# Piezo stick-slip linear positioning stage

**Who needs it and why**
- Builders of microscopes, beamline sample stations and inspection tools.
- They move a sample or optic over tens of millimetres, then trim it by nanometres, where there is little height to spare.

**Volume:** 300 a year.

**Motion**
- Travel of at least 45 mm, with position readable over all of it.
- At least 4 mm/s unloaded.
- Smooth trim over at least 1.4 µm with a steady voltage.
- Push 1 N along the travel, and hold 1 N with the power off.

**Load**
- 20 N payload, used level.
- No damage from 200 N pressed evenly on the top while a sample is fitted, at any position.

**Size**
- At mid travel, without cables: at most 35 mm wide, 90 mm long and 11 mm high.
- At most 90 g without the cables outside the body, since stages are stacked.

**Environment**
- 10 to 40 °C, in room air and rough vacuum down to 1E-3 mbar.
- At most 1 W of heat in the stage.

**Must mate with**
- Tables with M2 threads on a 25 mm grid; the screws are reached from above.
- Payloads with M2 screws on a 25 mm square.
- A second stage of the same kind, crosswise.
- The existing controller: 0 to 60 V sawtooth at up to 5 kHz; 5 V supply for the position sensor; sine, cosine and reference signals with a 20 µm period; one 14-pole plug on 500 mm of cable.

**Maker**
- A precision-mechanics firm with milling, turning, grinding, wire erosion, sheet cutting and a clean assembly room. Outside suppliers do castings, mouldings, heat treatment, coatings, technical ceramics, springs, electronics and catalogue motion parts.

# The design

## What the targets come down to

- **Step:** 4 mm/s at 5 kHz is 0.8 µm net per step.
- **Pad force:** I assume dry friction of 0.15 to 0.25. Holding 1 N at 0.15 needs 1 / 0.15 = 6.7 N on the pad, even when it is worn.
- **Guides:** 200 N must not dent them, with the carriage at either end.
- **Height:** base, guide, drive and carriage share 11 mm.

## Sharing the height and width

| Choice | Taken | Alternative, and why it loses |
|---|---|---|
| Drive position | Between the guides, in a pocket in the base | Under the guides: 2.6 floor + 4.2 drive + 4 guide + 2.6 carriage = 13.4 mm, over 11 |
| Inner rails | On a central rib of the base | On the carriage: its rib fills the drive's room, or the drive rides along and its cable pulls on a carriage that has 1 N |
| Rolling parts | Crossed rollers | Balls at the same pitch in the same vees: about 4.3 GPa at the end of travel, where hardened steel dents at about 4 |
| Flexure leaves | Two, on one side | Both sides: 17.2 mm wide; a 35 mm stage leaves a 16 mm pocket |
| Pad force | Coil spring | The hinge alone: 3 mm of bend for 9.7 N, over 2,000 MPa |

The base is an inverted T. Its rib is 13 mm wide with an 11 mm pocket. Two 8.5 mm rail pairs bring the width to 30 mm. Height is 2.9 to the rail seat, 4 for the rails and 2.6 for the carriage: 9.5 mm. Moving faces clear the rails and flanges by 0.3 mm.

## Guides and their stops

Rails come at 10 mm hole pitch. An 80 mm rail with end screws is 81.8 mm long; a 90 mm one would be 91.8 and too long. Each cage is 54.2 mm long and moves half as far as the carriage, so travel is 2 × (80 − 54.2) = 51.6 mm. The cages' end blocks meet the end screws, so no roller is struck.

Half of the 36 rollers carry a downward load: 200 / 18 / cos 45° = 15.7 N each, about 1 GPa on the 0.8 mm of flank that a roller touches. At the end of travel the load sits 12.9 mm off the middle of the roller row. The end rollers then take about 2.4 times as much, or 1.5 GPa.

The right outer rail is pressed inward with 40 N. Its screws are tightened through eight 2.6 mm holes in the base.

## Making the pad stick, then slip

The bought stack is 2 × 3 × 5 mm and gives 1.7 µm at 60 V. At 5 kHz it loses 0.2 W; with 0.3 W for the encoder, the stage takes 0.5 W. A 5 × 5 × 5 stack has four times the volume, and would bring the total to 1.1 W.

Ceramic must not be pulled on the steep edge, so the leaves press the stack with 30 N. Each leaf is 0.5 × 3 mm in section and 3.2 mm long. Bending gives 15 × 1.6 / 0.125 = 192 MPa. The stack's 3.4 mm offset adds 23 MPa and the stroke about 5 %: roughly 230 MPa, or 300 with a notch factor of about 1.3 at the roots, against a yield of about 500 for 7075-T6. Only the stroke's 10 MPa alternates.

About 0.4 g moves with the stack's end. With 30 N behind it, it returns 1.6 µm in about 7 µs. Meanwhile 2.4 N of friction shifts the 34 g carriage by only about 2 nm.

## Pad force and wear

A hinge 0.25 mm thick, 9.4 mm behind the pad, lets the head follow the strip. It lies 1.7 mm below the contact, so 2.4 N of friction changes the pad force by only 2.4 × 1.7 / 9.4 = 0.4 N.

The spring has 7 N/mm and is squeezed 1.4 mm: about 9.7 N. Spring and hinge together have 10 N/mm, so 0.3 mm of wear leaves 6.7 N. An M4 × 0.5 screw sets the force, 3.5 N a turn.

The pad is silver-nickel and the strip alumina. Bare steel on steel can seize in vacuum, and grease would upset the friction. The pad sweeps 51.6 + 2.8 = 54.4 mm of the 56 mm strip.

## Reading and mounting

A glass scale lies against a shoulder in the carriage. The sensor reads it across 0.9 mm. One board edge lies against the pocket wall to square it.

With the carriage at one end, the flange holes at the other are open from above. Rows at 20 and 30 mm either side of the middle give 25 × 50 mm for the table grid.

## Pieces, materials and processes

| Piece | Material | Process at 300 a year, and what it asks |
|---|---|---|
| Base, carriage | 6061-T6, anodised | Milled; round pocket corners; rail seats cut last in one set-up |
| Flexure | 7075-T6 | Drilled, then wire-cut; two through outlines, radii at the leaf roots |
| Thrust plate | 301 spring steel | Laser-cut strip; flat outline |
| Friction pad | AgNi | Turned from rod, lapped |
| Friction strip | Alumina | Tape-cast, fired, ground, lapped; even section |
| Pad spring | 304 wire | Coiled; must pass the M4 thread |
| Friction screw | 303 | Turned, slot milled |
| Encoder board | FR4 | Etched, reflowed; cable pads underneath |
| Cable clamp | 6061-T6 | Milled from the underside |

Bought: four matched 440C rails, two cages with rollers, stack, scale, screws, cables and plug.

## Order of assembly

1. Bond pad, stack and thrust plate into the flexure. A jig draws the shuttle forward with 30 N; the preload screw is run up to touch and locked.
2. Lay the drive cable in its trench and screw the drive down over it. Fit board and clamp.
3. Screw the inner rails against the rib.
4. Bond strip and scale into the carriage; add the outer rails, the right one loose.
5. Join the halves, slide in the cages, preload the right rail and fit the end screws.
6. Fit spring and friction screw from below, set the slip force and lock the screw.

The spring goes in last, so the strip always backs the head. If the carriage sinks 0.3 mm before that, the hinge sees about 240 MPa.

## Check against the brief

- **Travel, 45 mm:** met, 51.6 mm; strip and scale cover it.
- **Speed, 4 mm/s:** to be tested. The ceiling is 1.6 µm × 5 kHz = 8 mm/s.
- **Trim, 1.4 µm:** to be tested; about 1.6 expected.
- **Push 1 N:** to be tested with a new pad, which drags at most 1.5 N at 0.15 friction. Missed at 0.3 mm of wear and that friction: 1.0 N less the guides' drag. A stronger spring or an earlier reset of the screw must be settled before release.
- **Hold 1 N:** to be tested. Expected 1.5 to 2.4 N new, but only 1.0 N at 0.3 mm of wear and 0.15 friction; with no margin, it needs the same change.
- **20 N payload, 200 N press:** met by calculation in rollers and aluminium, not yet shown for the outer rails' screws. They must grip against at most 100 + 40 N a side; the torque for that, at the end of travel, is to be worked out. The worst rollers see 1.5 GPa of about 4. The crossed rollers also push sideways with 100 N a side, which brings the carriage's thinnest section to about 30 MPa and the rib's walls to about 20. Even several times that near the end rollers stays under the yield of 6061-T6.
- **Size:** met, 30 × 81.8 × 9.5 mm over the end screws.
- **Mass, 90 g:** met, 78 g; rails 33, base 19 and carriage 14 are the bulk of it.
- **Heat, 1 W:** met, 0.5 W.
- **10 to 40 °C, vacuum:** to be tested. Steel rails on aluminium bow a little with temperature; the bow and the preload left at 10 and 40 °C must be calculated.
- **Table and payload patterns:** met. Payload screws may enter 2.2 mm at most, as rails lie below.
- **Crosswise stacking:** the holes fit, with two M2 × 3 screws, 7.5 mm off centre; the joint's strength with the upper carriage run out is to be tested. A centred four-screw joint needs an adapter plate.
- **Controller:** to be tested; the sensor's pin order and gap must be confirmed with its supplier. The 11 cores fit one 14-pole plug on 500 mm of cable; its pin order must be asked of the buyer.

Weak spots: wear rate is unknown and must be measured before release; the outer rails have no shoulder, so only their screws' grip holds them sideways; slip force can be reset only with the stage off its table; the guides have no seals and need wiping; and on a slope the carriage's own 0.3 N counts against the 1 N.

design.py (build123d, millimetres) builds the pieces and their assembly, and ends with product, the parts list, where each made piece names the folder of its shop programs.

FILE: design.py
"""Piezo stick-slip linear nanopositioner on two crossed-roller guides. It travels along y."""
from math import degrees, sqrt

from build123d import *


WIDTH, LENGTH, HEIGHT = 30, 80, 9.5
M16, M2, M4, M16_CLEAR, M2_CLEAR = 1.6, 2, 4, 1.8, 2.2
STEP = 0.3  # running room over and under the rails

# Guides: a matched catalogue set of size 1 crossed-roller ways, 8.5 x 4 a pair, rollers of 1.5, M1.6 screws at 10
PAIR_W, RAIL_W, RAIL_H, RAIL_EDGE = 8.5, 3.9, 4, 0.1
RAIL_HOLE_X, RAIL_PITCH, RAIL_HOLES = 1.8, 10, 8
RAIL_YS = [(i - (RAIL_HOLES - 1) / 2) * RAIL_PITCH for i in range(RAIL_HOLES)]
CBORE_D, CBORE_DEPTH = 3, 1.4
END_X, END_HEAD_D, END_HEAD_H, END_CROSS = 2, 3.7, 0.9, 2.8
END_SCREW_L, END_THREAD, END_CORE_D, END_DRILL = 2, 2.55, 1.25, 3.1
SCREW_L, SCREW_HEAD_D, SCREW_HEAD_H, SCREW_SOCKET = 5, 2.8, 0.8, 1.5
CROSS_W = 0.35
ROLLER_D, ROLLER_L, ROLLER_PITCH, ROLLERS = 1.5, 1.4, 3, 18
POCKETS = [Pos(0, (i - (ROLLERS - 1) / 2) * ROLLER_PITCH) * Rot(0, 45 * (-1) ** i, 0) for i in range(ROLLERS)]
VEE_X = PAIR_W / 2 - ROLLER_D / sqrt(2)  # where the flanks meet, from the rail's back
ROOT_X, ROOT_W = 3.15, 0.3  # run-out for the grinding wheel
CAGE_T, CAGE_H, CAGE_L, POCKET_PLAY = 0.5, 3.6, 54.2, 0.04
BUFFER_W, BUFFER_L = 1.3, 0.7  # a block at each end of the cage runs in the vees
STROKE = LENGTH - CAGE_L  # each way, until the cages' blocks meet the end screws

# Base
RIB_W, RIB_Z, SEAT_W, SEAT_Z = 13, 6.5, 21, 2.9
FLANGE_Z = SEAT_Z - STEP
UNDERCUT_W, UNDERCUT = 20, 0.2
GUIDE_X, GUIDE_Z = (RIB_W + PAIR_W) / 2, SEAT_Z + RAIL_H / 2
INNER_HOLES = [(s * (RIB_W / 2 + RAIL_HOLE_X), y) for s in (-1, 1) for y in RAIL_YS]
OUTER_HOLES = [(s * (WIDTH / 2 - RAIL_HOLE_X), y) for s in (-1, 1) for y in RAIL_YS]
# A jig holds the left outer rail flush and presses the right one in with 40 N along its length, the guides' preload;
# a T5 blade of 2 then tightens all its screws through these holes, with the carriage at rest
ACCESS_D, ACCESS_HOLES = 2.6, OUTER_HOLES[RAIL_HOLES:]
CORNERS = [(-1, -1), (1, -1), (1, 1), (-1, 1)]
# Mounting holes for ISO 14580 M2 screws, put in from above with the carriage run to the other end. Four fit a table's
# 25 grid; crosswise on another stage, the pair at 20 takes two M2x3 into that carriage's 25 square
GRID, FOOT_CBORE_D, FOOT_CBORE_DEPTH = 25, 4.1, 1.8
FOOT_HOLES = [(i * GRID / 2, j * y) for y in (20, 30) for i, j in CORNERS]
BAY_W, BAY_R, FLOOR_Z, CLAMP_Z = 11, 2.5, 2.6, 3.5  # pocket for drive, board and clamp
BAY_NEAR, PLINTH_NEAR, PLINTH_FAR, CLAMP_NEAR, BAY_FAR = -26, 3, 18, 29, 39  # where its floor steps
TRENCH_AT, TRENCH_W, TRENCH_L, TRENCH_Z = (0.4, -10.5), 2.8, 17, 1.1  # takes the piezo leads under the leaves

# Carriage
CARRIAGE_Z = SEAT_Z + RAIL_H
CARRIAGE_T, BEVEL = HEIGHT - CARRIAGE_Z, 0.9
CHANNELS = [(-11, -6.3), (-0.3, 11)]  # from x to x
DISH_D, DISH_DEPTH, DISH_AT, END_DISH_AT = 20, 0.2, 18, 43  # the relief at the far end mirrors the near one
DISHES = [(s * x, s * y) for x, y in ((0, DISH_AT), (DISH_AT, 0), (0, END_DISH_AT)) for s in (-1, 1)]
PAYLOAD_GRIDS = [(7.5, 7.5), (10, 10), (GRID / 2, GRID / 2), (10, 30)]  # M2 x 0.4 threads; screws may enter 2.2 at most
PAYLOAD_HOLES = [(i * x, j * y) for x, y in PAYLOAD_GRIDS for i, j in CORNERS]
GLUE_W, GLUE_L, GLUE_T = 3.2, 58, 0.1  # grooves that set the bond line of strip and scale

# Friction contact: a noble-metal alloy on ceramic, as it passes to the strip and back and rubs alike in air and vacuum.
# The spring presses with 9.7 N, and still with 6.7 N when the pad is worn by 0.3: 1 N of hold at a friction of 0.15
PAD_X, PAD_D, PAD_T = -3.3, 2.8, 0.6
STRIP_W, STRIP_L, STRIP_T = 4, 56, 1
RECESS_W, RECESS_L, RECESS_DEPTH = 4.1, 60, 0.9
CONTACT_Z = CARRIAGE_Z + RECESS_DEPTH - STRIP_T
SPRING_D, SPRING_WIRE, SPRING_COILS, SPRING_FREE, SPRING_L = 2.8, 0.45, 4, 4.9, 3.5
FRICTION_SCREW_L, FRICTION_PITCH, FRICTION_LEAD_IN = 1.6, 0.5, 0.3  # M4 x 0.5
SPIGOT_D, SPIGOT_H, SLOT_W, SLOT_DEPTH = 1.7, 0.8, 1.2, 0.6

# Flexure, measured from the pad's axis on the pocket floor
HEAD_W, NOSE_Y, HEAD_Z = 3.6, 2, 3.8
HINGE_Z, HINGE_T, HINGE_L = 2.4, 0.25, 1.2  # 3 N a millimetre at the pad, so that the head follows strip and wear
CUP_D, PAD_CUP, SPRING_CUP = 2.9, 0.2, 0.4  # seats of pad and spring
FRAME_T, SPINE_X, FRAME_X = 3, 5, 8.6
FRONT_Y, STACK_Y, POST_Y, BACK_Y = -10, -13.5, -19.3, -23.3
LEAF_T, LEAF_R = 0.5, 0.2  # two leaves, 1 N per micrometre together
WINDOWS = [(POST_Y, STACK_Y), (STACK_Y + LEAF_T, FRONT_Y - LEAF_T)]  # beside the stack, between the leaves
FLEXURE_HOLES = [(3.3, -21.3), (6.8, -21.3), (6.8, -11.8)]
STACK_W, STACK_H, STACK_L, THRUST_T, PRELOAD_SCREW_L = 2, 3, 5, 0.46, 4
NEST_W, NEST_R, SHUTTLE_LIP, POST_LIP = 2.2, 0.15, 0.5, 1.3  # lips centre stack and thrust plate on the screw
# A jig draws the shuttle forward by this hole with 30 N; the screw is run up to touch, without torque, and locked
JIG_D, JIG_Y = 1, (FRONT_Y + STACK_Y) / 2
PRELOAD = 0.03  # the leaves stay bent so far; drawn as the stack pressed into the shuttle

# Encoder; places on the board are measured from its middle
SCALE_W, SCALE_L, SCALE_T = 5, 56, 0.4  # lies against the channel's shoulder
SENSOR_H, READ_GAP = 0.9, 0.9
BOARD_W, BOARD_L, BOARD_T, BOARD_Y, BOARD_HOLE_D = 10.4, 20, 0.8, 13.5, 1.9
BOARD_X = (BOARD_W - BAY_W) / 2  # its left edge lies against the pocket's wall, which squares it to the scale
BOARD_Z = CARRIAGE_Z + STEP - SCALE_T - READ_GAP - SENSOR_H - BOARD_T
BOARD_HOLES, BOARD_SCREW_L = [(-3, -7.5), (-3, 1.5)], 4
SENSOR_AT, CABLE_PADS_AT, PAD_PITCH = (2.5, -3), (-0.9, 8.5), 0.8

# Drive and encoder each have a screened cable in a groove of its own. A groove is as wide as its cable and 0.7 as deep,
# so the clamp squeezes the cable to 0.9 of its section
DRIVE_CABLE, ENCODER_CABLE = (3.9, -5, 1.8, 1.3), (-1.2, 21, 2.4, 1.7)  # x, the groove's start, diameter, depth
CABLES, TAIL_Y = (DRIVE_CABLE, ENCODER_CABLE), 52
CLAMP_W, CLAMP_L, CLAMP_T, CLAMP_Y, CLAMP_HOLES = 10.6, 5, 2, 33.5, [(-3.9, 0), (1.5, 0)]
DRIVE_CORES = {"PZ+": "red", "PZ-": "black"}
ENCODER_CORES = {"SHIELD": "black", "GND": "blue", "SIN+": "green", "SIN-": "yellow", "COS+": "grey", "COS-": "white",
                 "REF+": "violet", "REF-": "orange", "+5V": "brown"}

# Places that follow from the sizes above
RAIL_ENDS = [Pos(END_X, s * LENGTH / 2, RAIL_H / 2) * Rot(-90 * s, 0, 0) for s in (-1, 1)]
BAY_ROOMS = {"board plinth": (BAY_NEAR, BAY_FAR, BOARD_Z), "drive floor": (BAY_NEAR, PLINTH_NEAR, FLOOR_Z),
             "clamp seat": (PLINTH_FAR, BAY_FAR, CLAMP_Z), "wire room": (PLINTH_FAR, CLAMP_NEAR, FLOOR_Z)}  # from y, to y, floor
WELL_W, WELL_L = BAY_W / 2 + PAD_X + SPINE_X, 12  # frees leaves and stack from the floor
WELL_AT = ((WELL_W - BAY_W) / 2, STACK_Y)
SCALE_AT = (BOARD_X + SENSOR_AT[0], BOARD_Y + SENSOR_AT[1])
GLUE_GROOVES = [((PAD_X, 0), RECESS_DEPTH + GLUE_T), (SCALE_AT, STEP + GLUE_T)]  # middle, depth
BAY_HOLES = ([(PAD_X + x, y) for x, y in FLEXURE_HOLES] + [(BOARD_X + x, BOARD_Y + y) for x, y in BOARD_HOLES]
             + [(x, CLAMP_Y + y) for x, y in CLAMP_HOLES])

UP = (Align.CENTER, Align.CENTER, Align.MIN)
DOWN = (Align.CENTER, Align.CENTER, Align.MAX)


def make_base():
    with BuildPart() as base:
        with BuildSketch(Plane.XZ):
            for width, top in ((WIDTH, FLANGE_Z), (SEAT_W, SEAT_Z), (RIB_W, RIB_Z)):
                Rectangle(width, top, align=(Align.CENTER, Align.MIN))
            Rectangle(UNDERCUT_W, 2 * UNDERCUT, mode=Mode.SUBTRACT)
        extrude(amount=LENGTH / 2, both=True)
        for near, far, floor in BAY_ROOMS.values():
            with BuildSketch(Plane.XY.offset(floor)), Locations((0, (near + far) / 2)):
                RectangleRounded(BAY_W, far - near, BAY_R)
            extrude(amount=RIB_Z, mode=Mode.SUBTRACT)
        for x, start, d, depth in CABLES:
            with BuildSketch(Plane.XY.offset(CLAMP_Z - depth)), Locations((x, LENGTH / 2)):
                SlotOverall(LENGTH - 2 * start, d, rotation=90)
            extrude(amount=RIB_Z, mode=Mode.SUBTRACT)
        with BuildSketch(Plane.XY.offset(FLOOR_Z)), Locations(WELL_AT):
            RectangleRounded(WELL_W, WELL_L, BAY_R)
        extrude(amount=-STEP, mode=Mode.SUBTRACT)
        with BuildSketch(Plane.XY.offset(TRENCH_Z)), Locations(TRENCH_AT):
            SlotOverall(TRENCH_L, TRENCH_W, rotation=90)
        extrude(amount=FLOOR_Z, mode=Mode.SUBTRACT)
        for d, places in ((M16, INNER_HOLES + BAY_HOLES), (M4, [(PAD_X, 0)]), (ACCESS_D, ACCESS_HOLES)):
            with Locations(places):
                Hole(d / 2)
        with Locations([(x, y, FLANGE_Z) for x, y in FOOT_HOLES]):
            CounterBoreHole(M2_CLEAR / 2, FOOT_CBORE_D / 2, FOOT_CBORE_DEPTH)
    return base.part


def make_carriage():
    with BuildPart() as carriage:
        Box(WIDTH, LENGTH, CARRIAGE_T, align=UP)
        chamfer(carriage.edges().filter_by(Axis.Y).group_by(Axis.Z)[-1], BEVEL)
        with BuildSketch():
            for left, right in CHANNELS:
                with Locations(((left + right) / 2, 0)):
                    Rectangle(right - left, LENGTH)
        extrude(amount=STEP, mode=Mode.SUBTRACT)
        with BuildSketch(), Locations((PAD_X, 0)):
            SlotOverall(RECESS_L, RECESS_W, rotation=90)
        extrude(amount=RECESS_DEPTH, mode=Mode.SUBTRACT)
        for middle, depth in GLUE_GROOVES:
            with BuildSketch(), Locations(middle):
                SlotOverall(GLUE_L, GLUE_W, rotation=90)
            extrude(amount=depth, mode=Mode.SUBTRACT)
        with BuildSketch(Plane.XY.offset(CARRIAGE_T)), Locations(DISHES):
            Circle(DISH_D / 2)
        extrude(amount=-DISH_DEPTH, mode=Mode.SUBTRACT)
        for d, places in ((M16, OUTER_HOLES), (M2, PAYLOAD_HOLES)):
            with Locations(places):
                Hole(d / 2)
    return carriage.part


def make_rail():
    """Its back lies at x = 0 and its seat at z = 0."""
    with BuildPart() as rail:
        with BuildSketch(Plane.XZ) as section:
            Rectangle(RAIL_W, RAIL_H, align=Align.MIN)
            chamfer(section.vertices(), RAIL_EDGE)
            with Locations((VEE_X, RAIL_H / 2)):
                Rectangle(ROLLER_D, ROLLER_D, rotation=-45, align=Align.MIN, mode=Mode.SUBTRACT)
            with Locations((ROOT_X, RAIL_H / 2)):
                Rectangle(ROLLER_D, ROOT_W, align=(Align.MIN, Align.CENTER), mode=Mode.SUBTRACT)
        extrude(amount=LENGTH / 2, both=True)
        with Locations([(RAIL_HOLE_X, y, RAIL_H) for y in RAIL_YS]):
            CounterBoreHole(M16_CLEAR / 2, CBORE_D / 2, CBORE_DEPTH)
        with Locations(RAIL_ENDS):
            CounterBoreHole(END_CORE_D / 2, M16 / 2, END_THREAD, END_DRILL)  # tapped hole without its drill point
    return rail.part


def make_cage():
    """Each pocket is tilted like its roller, and its lips close over the roller's rims on both sides of the strip."""
    with BuildPart() as cage:
        Box(CAGE_T, CAGE_L, CAGE_H)
        with GridLocations(0, CAGE_L - BUFFER_L, 1, 2):
            Box(BUFFER_W, BUFFER_L, BUFFER_W, rotation=(0, 45, 0))
        with Locations(POCKETS):
            Cylinder(ROLLER_D / 2 + POCKET_PLAY, ROLLER_L + 2 * POCKET_PLAY, mode=Mode.SUBTRACT)
    return cage.part


def make_roller():
    with BuildPart() as roller:
        Cylinder(ROLLER_D / 2, ROLLER_L)
    return roller.part


def make_flexure():
    """A frame holds the stack against a shuttle on two leaves; a short hinge takes the stroke on to the pad's head."""
    with BuildPart() as flexure:
        with BuildSketch():
            with Locations((-HEAD_W / 2, BACK_Y)):
                Rectangle(FRAME_X + HEAD_W / 2, FRONT_Y - BACK_Y, align=Align.MIN)
            for near, far in WINDOWS:
                with Locations((HEAD_W / 2, near)):
                    RectangleRounded(SPINE_X - HEAD_W / 2, far - near, LEAF_R, align=Align.MIN, mode=Mode.SUBTRACT)
            with Locations((-NEST_W / 2, POST_Y)):
                RectangleRounded(NEST_W, STACK_Y - POST_Y, NEST_R, align=Align.MIN, mode=Mode.SUBTRACT)
            with Locations((-HEAD_W / 2, POST_Y + POST_LIP)):
                Rectangle(HEAD_W, STACK_Y - SHUTTLE_LIP - POST_Y - POST_LIP, align=Align.MIN, mode=Mode.SUBTRACT)
        extrude(amount=FRAME_T)
        with Locations((0, NOSE_Y, HINGE_Z)):
            for root, height in ((FRONT_Y, HINGE_T), (FRONT_Y + HINGE_L, HEAD_Z - HINGE_Z)):
                Box(HEAD_W, NOSE_Y - root, height, align=(Align.CENTER, Align.MAX, Align.MIN))
        fillet([edge for edge in flexure.edges().filter_by(Axis.X) if edge.is_interior], LEAF_R)
        with Locations((0, 0, HEAD_Z)):
            Hole(CUP_D / 2, PAD_CUP)
        with Locations((0, 0, HINGE_Z)):
            Hole(CUP_D / 2, SPRING_CUP)
        with Locations(FLEXURE_HOLES):
            Hole(M16_CLEAR / 2)
        with Locations((0, JIG_Y)):
            Hole(JIG_D / 2)
        with BuildSketch(Plane.XZ.offset(-POST_Y)), Locations((0, FRAME_T / 2)):
            Circle(M16 / 2)
        extrude(amount=POST_Y - BACK_Y, mode=Mode.SUBTRACT)
    return flexure.part


def make_piezo_stack():
    with BuildPart() as stack:
        Box(STACK_W, STACK_H, STACK_L, align=UP)
    return stack.part


def make_thrust_plate():
    """Keeps the preload screw's tip off the ceramic."""
    with BuildPart() as plate:
        Box(STACK_W, STACK_H, THRUST_T, align=UP)
    return plate.part


def make_friction_pad():
    with BuildPart() as pad:
        Cylinder(PAD_D / 2, PAD_T, align=DOWN)
    return pad.part


def make_friction_strip():
    with BuildPart() as strip:
        Box(STRIP_W, STRIP_L, STRIP_T, align=UP)
    return strip.part


def make_pad_spring():
    with BuildPart() as spring:
        Cylinder(SPRING_D / 2, SPRING_L, align=UP)
        Hole(SPRING_D / 2 - SPRING_WIRE)
    return spring.part


def make_friction_screw():
    """A slotted plug; the spring stands on its face at z = 0, round the spigot."""
    with BuildPart() as screw:
        Cylinder(M4 / 2, FRICTION_SCREW_L, align=DOWN)
        chamfer(screw.edges().sort_by(Axis.Z)[-1], FRICTION_LEAD_IN)
        Cylinder(SPIGOT_D / 2, SPIGOT_H, align=UP)
        with Locations((0, 0, -FRICTION_SCREW_L)):
            Box(SLOT_W, 2 * M4, SLOT_DEPTH, align=UP, mode=Mode.SUBTRACT)
    return screw.part


def make_encoder_scale():
    with BuildPart() as glass:
        Box(SCALE_W, SCALE_L, SCALE_T, align=DOWN)
    return glass.part


def make_encoder_board():
    with BuildPart() as board:
        Box(BOARD_W, BOARD_L, BOARD_T, align=UP)
        with Locations(BOARD_HOLES):
            Hole(BOARD_HOLE_D / 2)
    return board.part


def make_cable_clamp():
    """Each jacket swells into a hollow between two bites."""
    with BuildPart() as clamp:
        Box(CLAMP_W, CLAMP_L, CLAMP_T, align=UP)
        for x, _, d, depth in CABLES:
            with Locations((x, 0)):
                Cylinder(d / 2, d - depth, align=UP, mode=Mode.SUBTRACT)
        with Locations(CLAMP_HOLES):
            Hole(M16_CLEAR / 2)
    return clamp.part


def make_end_screw():
    with BuildPart() as screw:
        Cylinder(END_HEAD_D / 2, END_HEAD_H, align=UP)
        fillet(screw.edges().sort_by(Axis.Z)[-1], END_HEAD_H / 4)
        Cylinder(M16 / 2, END_SCREW_L, align=DOWN)
        for plane in (Plane.XZ, Plane.YZ):
            with BuildSketch(plane), Locations((0, END_HEAD_H)):
                Trapezoid(END_CROSS, 0.7 * END_HEAD_H, 55, rotation=180, align=(Align.CENTER, Align.MIN))
            extrude(amount=CROSS_W / 2, both=True, mode=Mode.SUBTRACT)
    return screw.part


def make_low_head_screw(length):
    with BuildPart() as screw:
        Cylinder(SCREW_HEAD_D / 2, SCREW_HEAD_H, align=UP)
        fillet(screw.edges().sort_by(Axis.Z)[-1], SCREW_HEAD_H / 4)
        Cylinder(M16 / 2, length, align=DOWN)
        with BuildSketch(Plane.XY.offset(SCREW_HEAD_H)):
            RegularPolygon(SCREW_SOCKET / 2, 6)  # the T5 socket as a hexagon
        extrude(amount=-0.7 * SCREW_HEAD_H, mode=Mode.SUBTRACT)
    return screw.part


def make_set_screw(d, length, key):
    """ISO 4026, flat point."""
    with BuildPart() as screw:
        Cylinder(d / 2, length, align=DOWN)
        chamfer(screw.edges().sort_by(Axis.Z)[0], 0.12 * d)
        with BuildSketch():
            RegularPolygon(key / 2, 6, major_radius=False)
        extrude(amount=-0.4 * length, mode=Mode.SUBTRACT)
    return screw.part


def copies(name, first, last):
    return [f"{name}-{n}" for n in range(first, last + 1)]


if __name__ == "__main__":
    rail, cage, roller = make_rail(), make_cage(), make_roller()
    screw, board_screw, end_screw = make_low_head_screw(SCREW_L), make_low_head_screw(BOARD_SCREW_L), make_end_screw()
    sides = [Rot(0, 0, 180), Rot(0, 0, 0)]
    seats = [Pos(RIB_W / 2, 0, SEAT_Z), Pos(WIDTH / 2, 0, CARRIAGE_Z) * Rot(0, 180, 0)]
    rails = [side * seat for seat in seats for side in sides]
    cages = {"left cage": -1, "right cage": 1}
    rollers = [(name, Pos(s * GUIDE_X, 0, GUIDE_Z) * pocket) for name, s in cages.items() for pocket in POCKETS]
    drive, board, clamp = Pos(PAD_X, 0, FLOOR_Z), Pos(BOARD_X, BOARD_Y, BOARD_Z), Pos(0, CLAMP_Y, CLAMP_Z)
    stack = drive * Pos(0, STACK_Y + PRELOAD, FRAME_T / 2) * Rot(90, 0, 0)
    spring = drive * Pos(0, 0, HINGE_Z + SPRING_CUP - SPRING_L)
    assembly = Compound(children=[
        Location() * make_base(),  # Base-1
        Pos(0, 0, CARRIAGE_Z) * make_carriage(),  # Carriage-1
        *[at * rail for at in rails],  # Rail
        *[at * Pos(RAIL_HOLE_X, y, RAIL_H - CBORE_DEPTH) * screw for at in rails for y in RAIL_YS],  # Rail screw
        *[at * end * end_screw for at in rails for end in RAIL_ENDS],  # End screw
        *[Pos(s * GUIDE_X, 0, GUIDE_Z) * cage for s in cages.values()],  # Cage
        *[at * roller for _, at in rollers],  # Roller
        drive * make_flexure(),  # Flexure-1
        *[drive * Pos(x, y, FRAME_T) * screw for x, y in FLEXURE_HOLES],  # Flexure screw
        stack * make_piezo_stack(),  # Piezo stack-1
        stack * Pos(0, 0, STACK_L) * make_thrust_plate(),  # Thrust plate-1
        stack * Pos(0, 0, STACK_L + THRUST_T + PRELOAD_SCREW_L) * make_set_screw(M16, PRELOAD_SCREW_L, 0.7),  # Preload screw-1
        Pos(PAD_X, 0, CONTACT_Z) * make_friction_pad(),  # Friction pad-1
        Pos(PAD_X, 0, CONTACT_Z) * make_friction_strip(),  # Friction strip-1
        spring * make_pad_spring(),  # Pad spring-1
        spring * make_friction_screw(),  # Friction screw-1
        Pos(*SCALE_AT, CARRIAGE_Z + STEP) * make_encoder_scale(),  # Encoder scale-1
        board * make_encoder_board(),  # Encoder board-1
        *[board * Pos(x, y, BOARD_T) * board_screw for x, y in BOARD_HOLES],  # Board screw
        clamp * make_cable_clamp(),  # Cable clamp-1
        *[clamp * Pos(x, y, CLAMP_T) * screw for x, y in CLAMP_HOLES],  # Clamp screw
    ])

    def bought_screw(length, kind="low-head screw, hexalobular socket T5,", finish="stainless steel"):
        return {"bought": f"{kind} M1.6x{length}", "material": "stainless steel 304", "finish": finish,
                "threads": [{"male": True, "d": M16, "pitch": 0.35, "from": [0, 0, 0], "to": [0, 0, -length]}]}

    def put(names, way=(0, 0, 1), travel=12):
        return {"put": names, "from": way, "travel": travel}

    def rolling(joint, ratio, *pair):
        return {"follows": joint, "drive": "travel", "ratio": ratio, "between": pair, "friction": True, "planet": True}

    def harness(name, after, cable, kind, cores, gauge, amps, start, way, jacket_y, holds):
        """Loose cores run from start to the jacket's end, and the cable from there through the clamp and out."""
        x, _, d, depth = cable
        z, numbered = CLAMP_Z - depth + d / 2, list(enumerate(cores.items(), 1))
        return {"name": name, "after": after,
                "ends": {"start": start, "jacket": {"by": "strip", "at": [x, jacket_y, z], "along": FAR},
                         "controller": {"by": "open", "at": [x, TAIL_Y, z], "out": NEAR}},
                "holds": {**holds, "clamp": {"by": "Cable clamp-1", "at": [x, CLAMP_Y, z], "along": FAR, "after": "Cable clamp-1"}},
                "runs": [["start", *way, "jacket", CLAMP_Y - jacket_y, "clamp", TAIL_Y - CLAMP_Y, "controller"]],
                "wires": [[net, f"start.{n}", f"jacket.{n}", f"{gauge} {colour} PTFE", amps] for n, (net, colour) in numbered],
                "cables": [{"kind": kind, "d": d, "from": "jacket", "to": "controller",
                            "cores": [[net, str(n), str(n), colour, amps] for n, (net, colour) in numbered]}]}

    BELOW, NEAR, FAR = (0, 0, -1), (0, -1, 0), (0, 1, 0)
    leads = {"on": "Piezo stack-1", "by": "lead", "at": [PAD_X + STACK_W / 2, STACK_Y - 3.5, FLOOR_Z + 1],
             "out": [0.7, 0.5, -0.5], "row": [0.6, -0.8, 0], "pitch": 0.6, "after": "@drive"}
    dab = {"by": "glue", "on": "Base-1", "at": [TRENCH_AT[0], FRONT_Y + 2, TRENCH_Z + 0.65], "along": FAR}
    roller_cage = f"size 1 crossed-roller cage with {ROLLERS} retained rollers of 1.5"
    product = {
        "name": "Piezo linear nanopositioner stage",
        "yearly": 300,
        "pieces": {
            "Base": {"folder": "base", "material": "aluminium 6061-T6", "finish": "anodised aluminium",
                     "threads": [{"male": False, "d": M4, "pitch": FRICTION_PITCH,
                                  "from": [PAD_X, 0, UNDERCUT], "to": [PAD_X, 0, FLOOR_Z]}]},
            "Carriage": {"folder": "carriage", "material": "aluminium 6061-T6", "finish": "anodised aluminium"},
            "Flexure": {"folder": "flexure", "material": "aluminium 7075-T6", "finish": "aluminium"},
            "Thrust plate": {"folder": "thrust_plate", "material": "stainless spring steel 301", "finish": "stainless steel"},
            "Friction pad": {"folder": "friction_pad", "material": "silver contact AgNi", "finish": "silver"},
            "Friction strip": {"folder": "friction_strip", "material": "ceramic Al2O3", "finish": "white ceramic"},
            "Pad spring": {"folder": "pad_spring", "material": "stainless steel 304", "finish": "stainless steel"},
            "Friction screw": {"folder": "friction_screw", "material": "stainless steel 303", "finish": "stainless steel",
                               "threads": [{"male": True, "d": M4, "pitch": FRICTION_PITCH,
                                            "from": [0, 0, 0], "to": [0, 0, -FRICTION_SCREW_L]}]},
            "Encoder board": {"folder": "encoder_board", "material": "FR4", "finish": "green"},
            "Cable clamp": {"folder": "cable_clamp", "material": "aluminium 6061-T6", "finish": "aluminium"},
            "Rail": {"bought": "size 1 crossed-roller rail 4 x 3.9 x 80, 58 HRC, ground, from a matched set of four",
                     "material": "stainless steel 440C", "finish": "grey ground steel",
                     "threads": [{"male": False, "d": M16, "pitch": 0.35, "from": end.position,
                                  "to": (end * Pos(0, 0, -END_THREAD)).position} for end in RAIL_ENDS]},
            "Cage": {"bought": roller_cage, "material": "acetal (POM)", "finish": "black plastic"},
            "Roller": {"bought": roller_cage, "material": "stainless steel 440C", "finish": "stainless steel"},
            "Piezo stack": {"bought": "multilayer piezo stack 2 x 3 x 5, resin-coated over the joints of its cable, 1.7 um at 60 V, 0.09 uF, loss 0.2 W",
                            "material": "ceramic PZT", "finish": "dark green plastic", "grams": 0.25},
            "Encoder scale": {"bought": "reflective encoder scale 5 x 56 x 0.4, chrome on glass, 20 um period, reference mark at the middle",
                              "material": "glass", "finish": "chrome", "grams": 0.3},
            "Rail screw": bought_screw(SCREW_L),
            "Flexure screw": bought_screw(SCREW_L),
            "Clamp screw": bought_screw(SCREW_L),
            "Board screw": bought_screw(BOARD_SCREW_L),
            "End screw": bought_screw(END_SCREW_L, "size 1 roller guide end screw, cross recess,", "blackened steel"),  # black-oxide stainless
            "Preload screw": {"bought": f"ISO4026 M1.6x{PRELOAD_SCREW_L}", "finish": "stainless steel"},
        },
        "bodies": {
            "base": ["Base-1"],
            "carriage": ["Carriage-1", "Rail-3", "Rail-4", "Friction strip-1", "Encoder scale-1",
                         *copies("Rail screw", 17, 32), *copies("End screw", 5, 8)],
            "left cage": ["Cage-1"],
            "right cage": ["Cage-2"],
            **{f"roller {n}": [f"Roller-{n}"] for n in range(1, 2 * ROLLERS + 1)},
        },
        # Rigid epoxy in the drive; flexible epoxy under strip and scale, which grow less than the carriage when warm
        "joins": [["Friction pad-1", "Flexure-1", "glue"], ["Piezo stack-1", "Flexure-1", "glue"],
                  ["Thrust plate-1", "Piezo stack-1", "glue"], ["Friction strip-1", "Carriage-1", "glue"],
                  ["Encoder scale-1", "Carriage-1", "glue"],
                  ["Preload screw-1", "Flexure-1", "glue"], ["Friction screw-1", "Base-1", "glue"]],  # threads locked once set
        # Stack, leaves and hinge flex by micrometres, 1 micrometre a step; they count as rigid and the steps as one slide
        "joints": [
            {"name": "travel", "type": "slide", "on": "base", "moves": "carriage", "at": [0, 0, GUIDE_Z], "axis": FAR,
             "range": [-STROKE, STROKE], "holds_by": ["Friction pad-1", "Friction strip-1"]},
            *[{"name": name, "type": "slide", "on": "base", "moves": name, "at": [s * GUIDE_X, 0, GUIDE_Z], "axis": FAR,
               "range": [-STROKE / 2, STROKE / 2]} for name, s in cages.items()],
            *[{"name": f"roller {n}", "type": "hinge", "on": name, "moves": f"roller {n}", "at": at.position,
               "axis": at.z_axis.direction} for n, (name, at) in enumerate(rollers, 1)],
        ],
        "couples": [
            rolling("left cage", 0.5, "Roller-9", "Rail-1"),
            rolling("right cage", 0.5, "Roller-27", "Rail-2"),
            *[rolling(f"roller {n}", cages[name] * degrees(1 / ROLLER_D), f"Roller-{n}", "Rail-3" if n <= ROLLERS else "Rail-4")
              for n, (name, _) in enumerate(rollers, 1)],
        ],
        # Both guides stop the carriage at once; the right one is named
        "stops": [{"joint": "travel", "at": STROKE, "between": ["End screw-7", "Cage-2"]},
                  {"joint": "travel", "at": -STROKE, "between": ["End screw-8", "Cage-2"]},
                  {"joint": "left cage", "at": STROKE / 2, "between": ["Cage-1", "End screw-1"]},
                  {"joint": "left cage", "at": -STROKE / 2, "between": ["Cage-1", "End screw-2"]},
                  {"joint": "right cage", "at": STROKE / 2, "between": ["Cage-2", "End screw-4"]},
                  {"joint": "right cage", "at": -STROKE / 2, "between": ["Cage-2", "End screw-3"]}],
        "order": [
            {"put": ["Base-1"]},
            {"group": "drive", "steps": [{"put": ["Flexure-1"]}, put(["Friction pad-1"]), put(["Piezo stack-1"]),
                                         put(["Thrust plate-1"]), put(["Preload screw-1"], NEAR)]},
            put(["@drive"]), put(copies("Flexure screw", 1, 3)),
            put(["Encoder board-1"]), put(copies("Board screw", 1, 2)),
            put(["Cable clamp-1"]), put(copies("Clamp screw", 1, 2)),
            put(["Rail-1", "Rail-2"]), put(copies("Rail screw", 1, 16)),
            {"group": "table", "steps": [{"put": ["Carriage-1"]}, put(["Friction strip-1", "Encoder scale-1"], BELOW),
                                         put(["Rail-3", "Rail-4"], BELOW), put(copies("Rail screw", 17, 32), BELOW)]},
            put(["@table"]),
            put(["Cage-1", *copies("Roller", 1, ROLLERS)], NEAR, LENGTH),
            put(["Cage-2", *copies("Roller", ROLLERS + 1, 2 * ROLLERS)], NEAR, LENGTH),  # Rail-4, loose so far, is now preloaded
            put([f"End screw-{n}" for n in (2, 3, 6, 7)], NEAR), put([f"End screw-{n}" for n in (1, 4, 5, 8)], FAR),
            put(["Pad spring-1"], BELOW), put(["Friction screw-1"], BELOW),  # last in and first out, so the strip always backs the head
        ],
        # Drive and board come with their cables on; the drive's is laid in the trench, and the drive lowered over it.
        # Both go on for 500 to one 14-pole plug, whose shell takes the screens
        "harnesses": [
            harness("Drive cable", "Base-1", DRIVE_CABLE, "2x0.02 screened silicone cable, twisted pair", DRIVE_CORES, "AWG34", 0.2,
                    leads, [10.5, "dab", 9.2], 0, {"dab": dab}),
            harness("Encoder cable", "Encoder board-1", ENCODER_CABLE, "9x0.014 screened silicone cable, four twisted pairs and drain",
                    ENCODER_CORES, "AWG36", 0.06, {"board": "Encoder board-1", "ref": "J1", "out": FAR}, [5.7], CLAMP_NEAR, {}),
        ],
        "show": [{"move": {"travel": -25}, "seconds": 1.5}, {"move": {"travel": 25}, "seconds": 3},
                 {"move": {"travel": 0}, "seconds": 1.5}],
        "carries": [{"on": ["Carriage-1"], "newtons": 240}],  # the guides' rating, level; tilted, the drive's 1 N is the limit
        "stands": False, "mounted": ["Base-1"],
        # The stack takes 1.6 W at 5 kHz, most of it lost in the controller; the encoder takes 0.3 W
        "spec": {"size": [WIDTH, LENGTH + 2 * END_HEAD_H, HEIGHT], "grams": 78, "volts": 60, "watts": 1.9, "range_c": [0, 55],
                 "mates": [["Carriage-1", "holes 25", [0, 0, HEIGHT], [0, 0, 1]], ["Base-1", "holes 25", [0, FOOT_HOLES[0][1], 0], BELOW]]},
    }
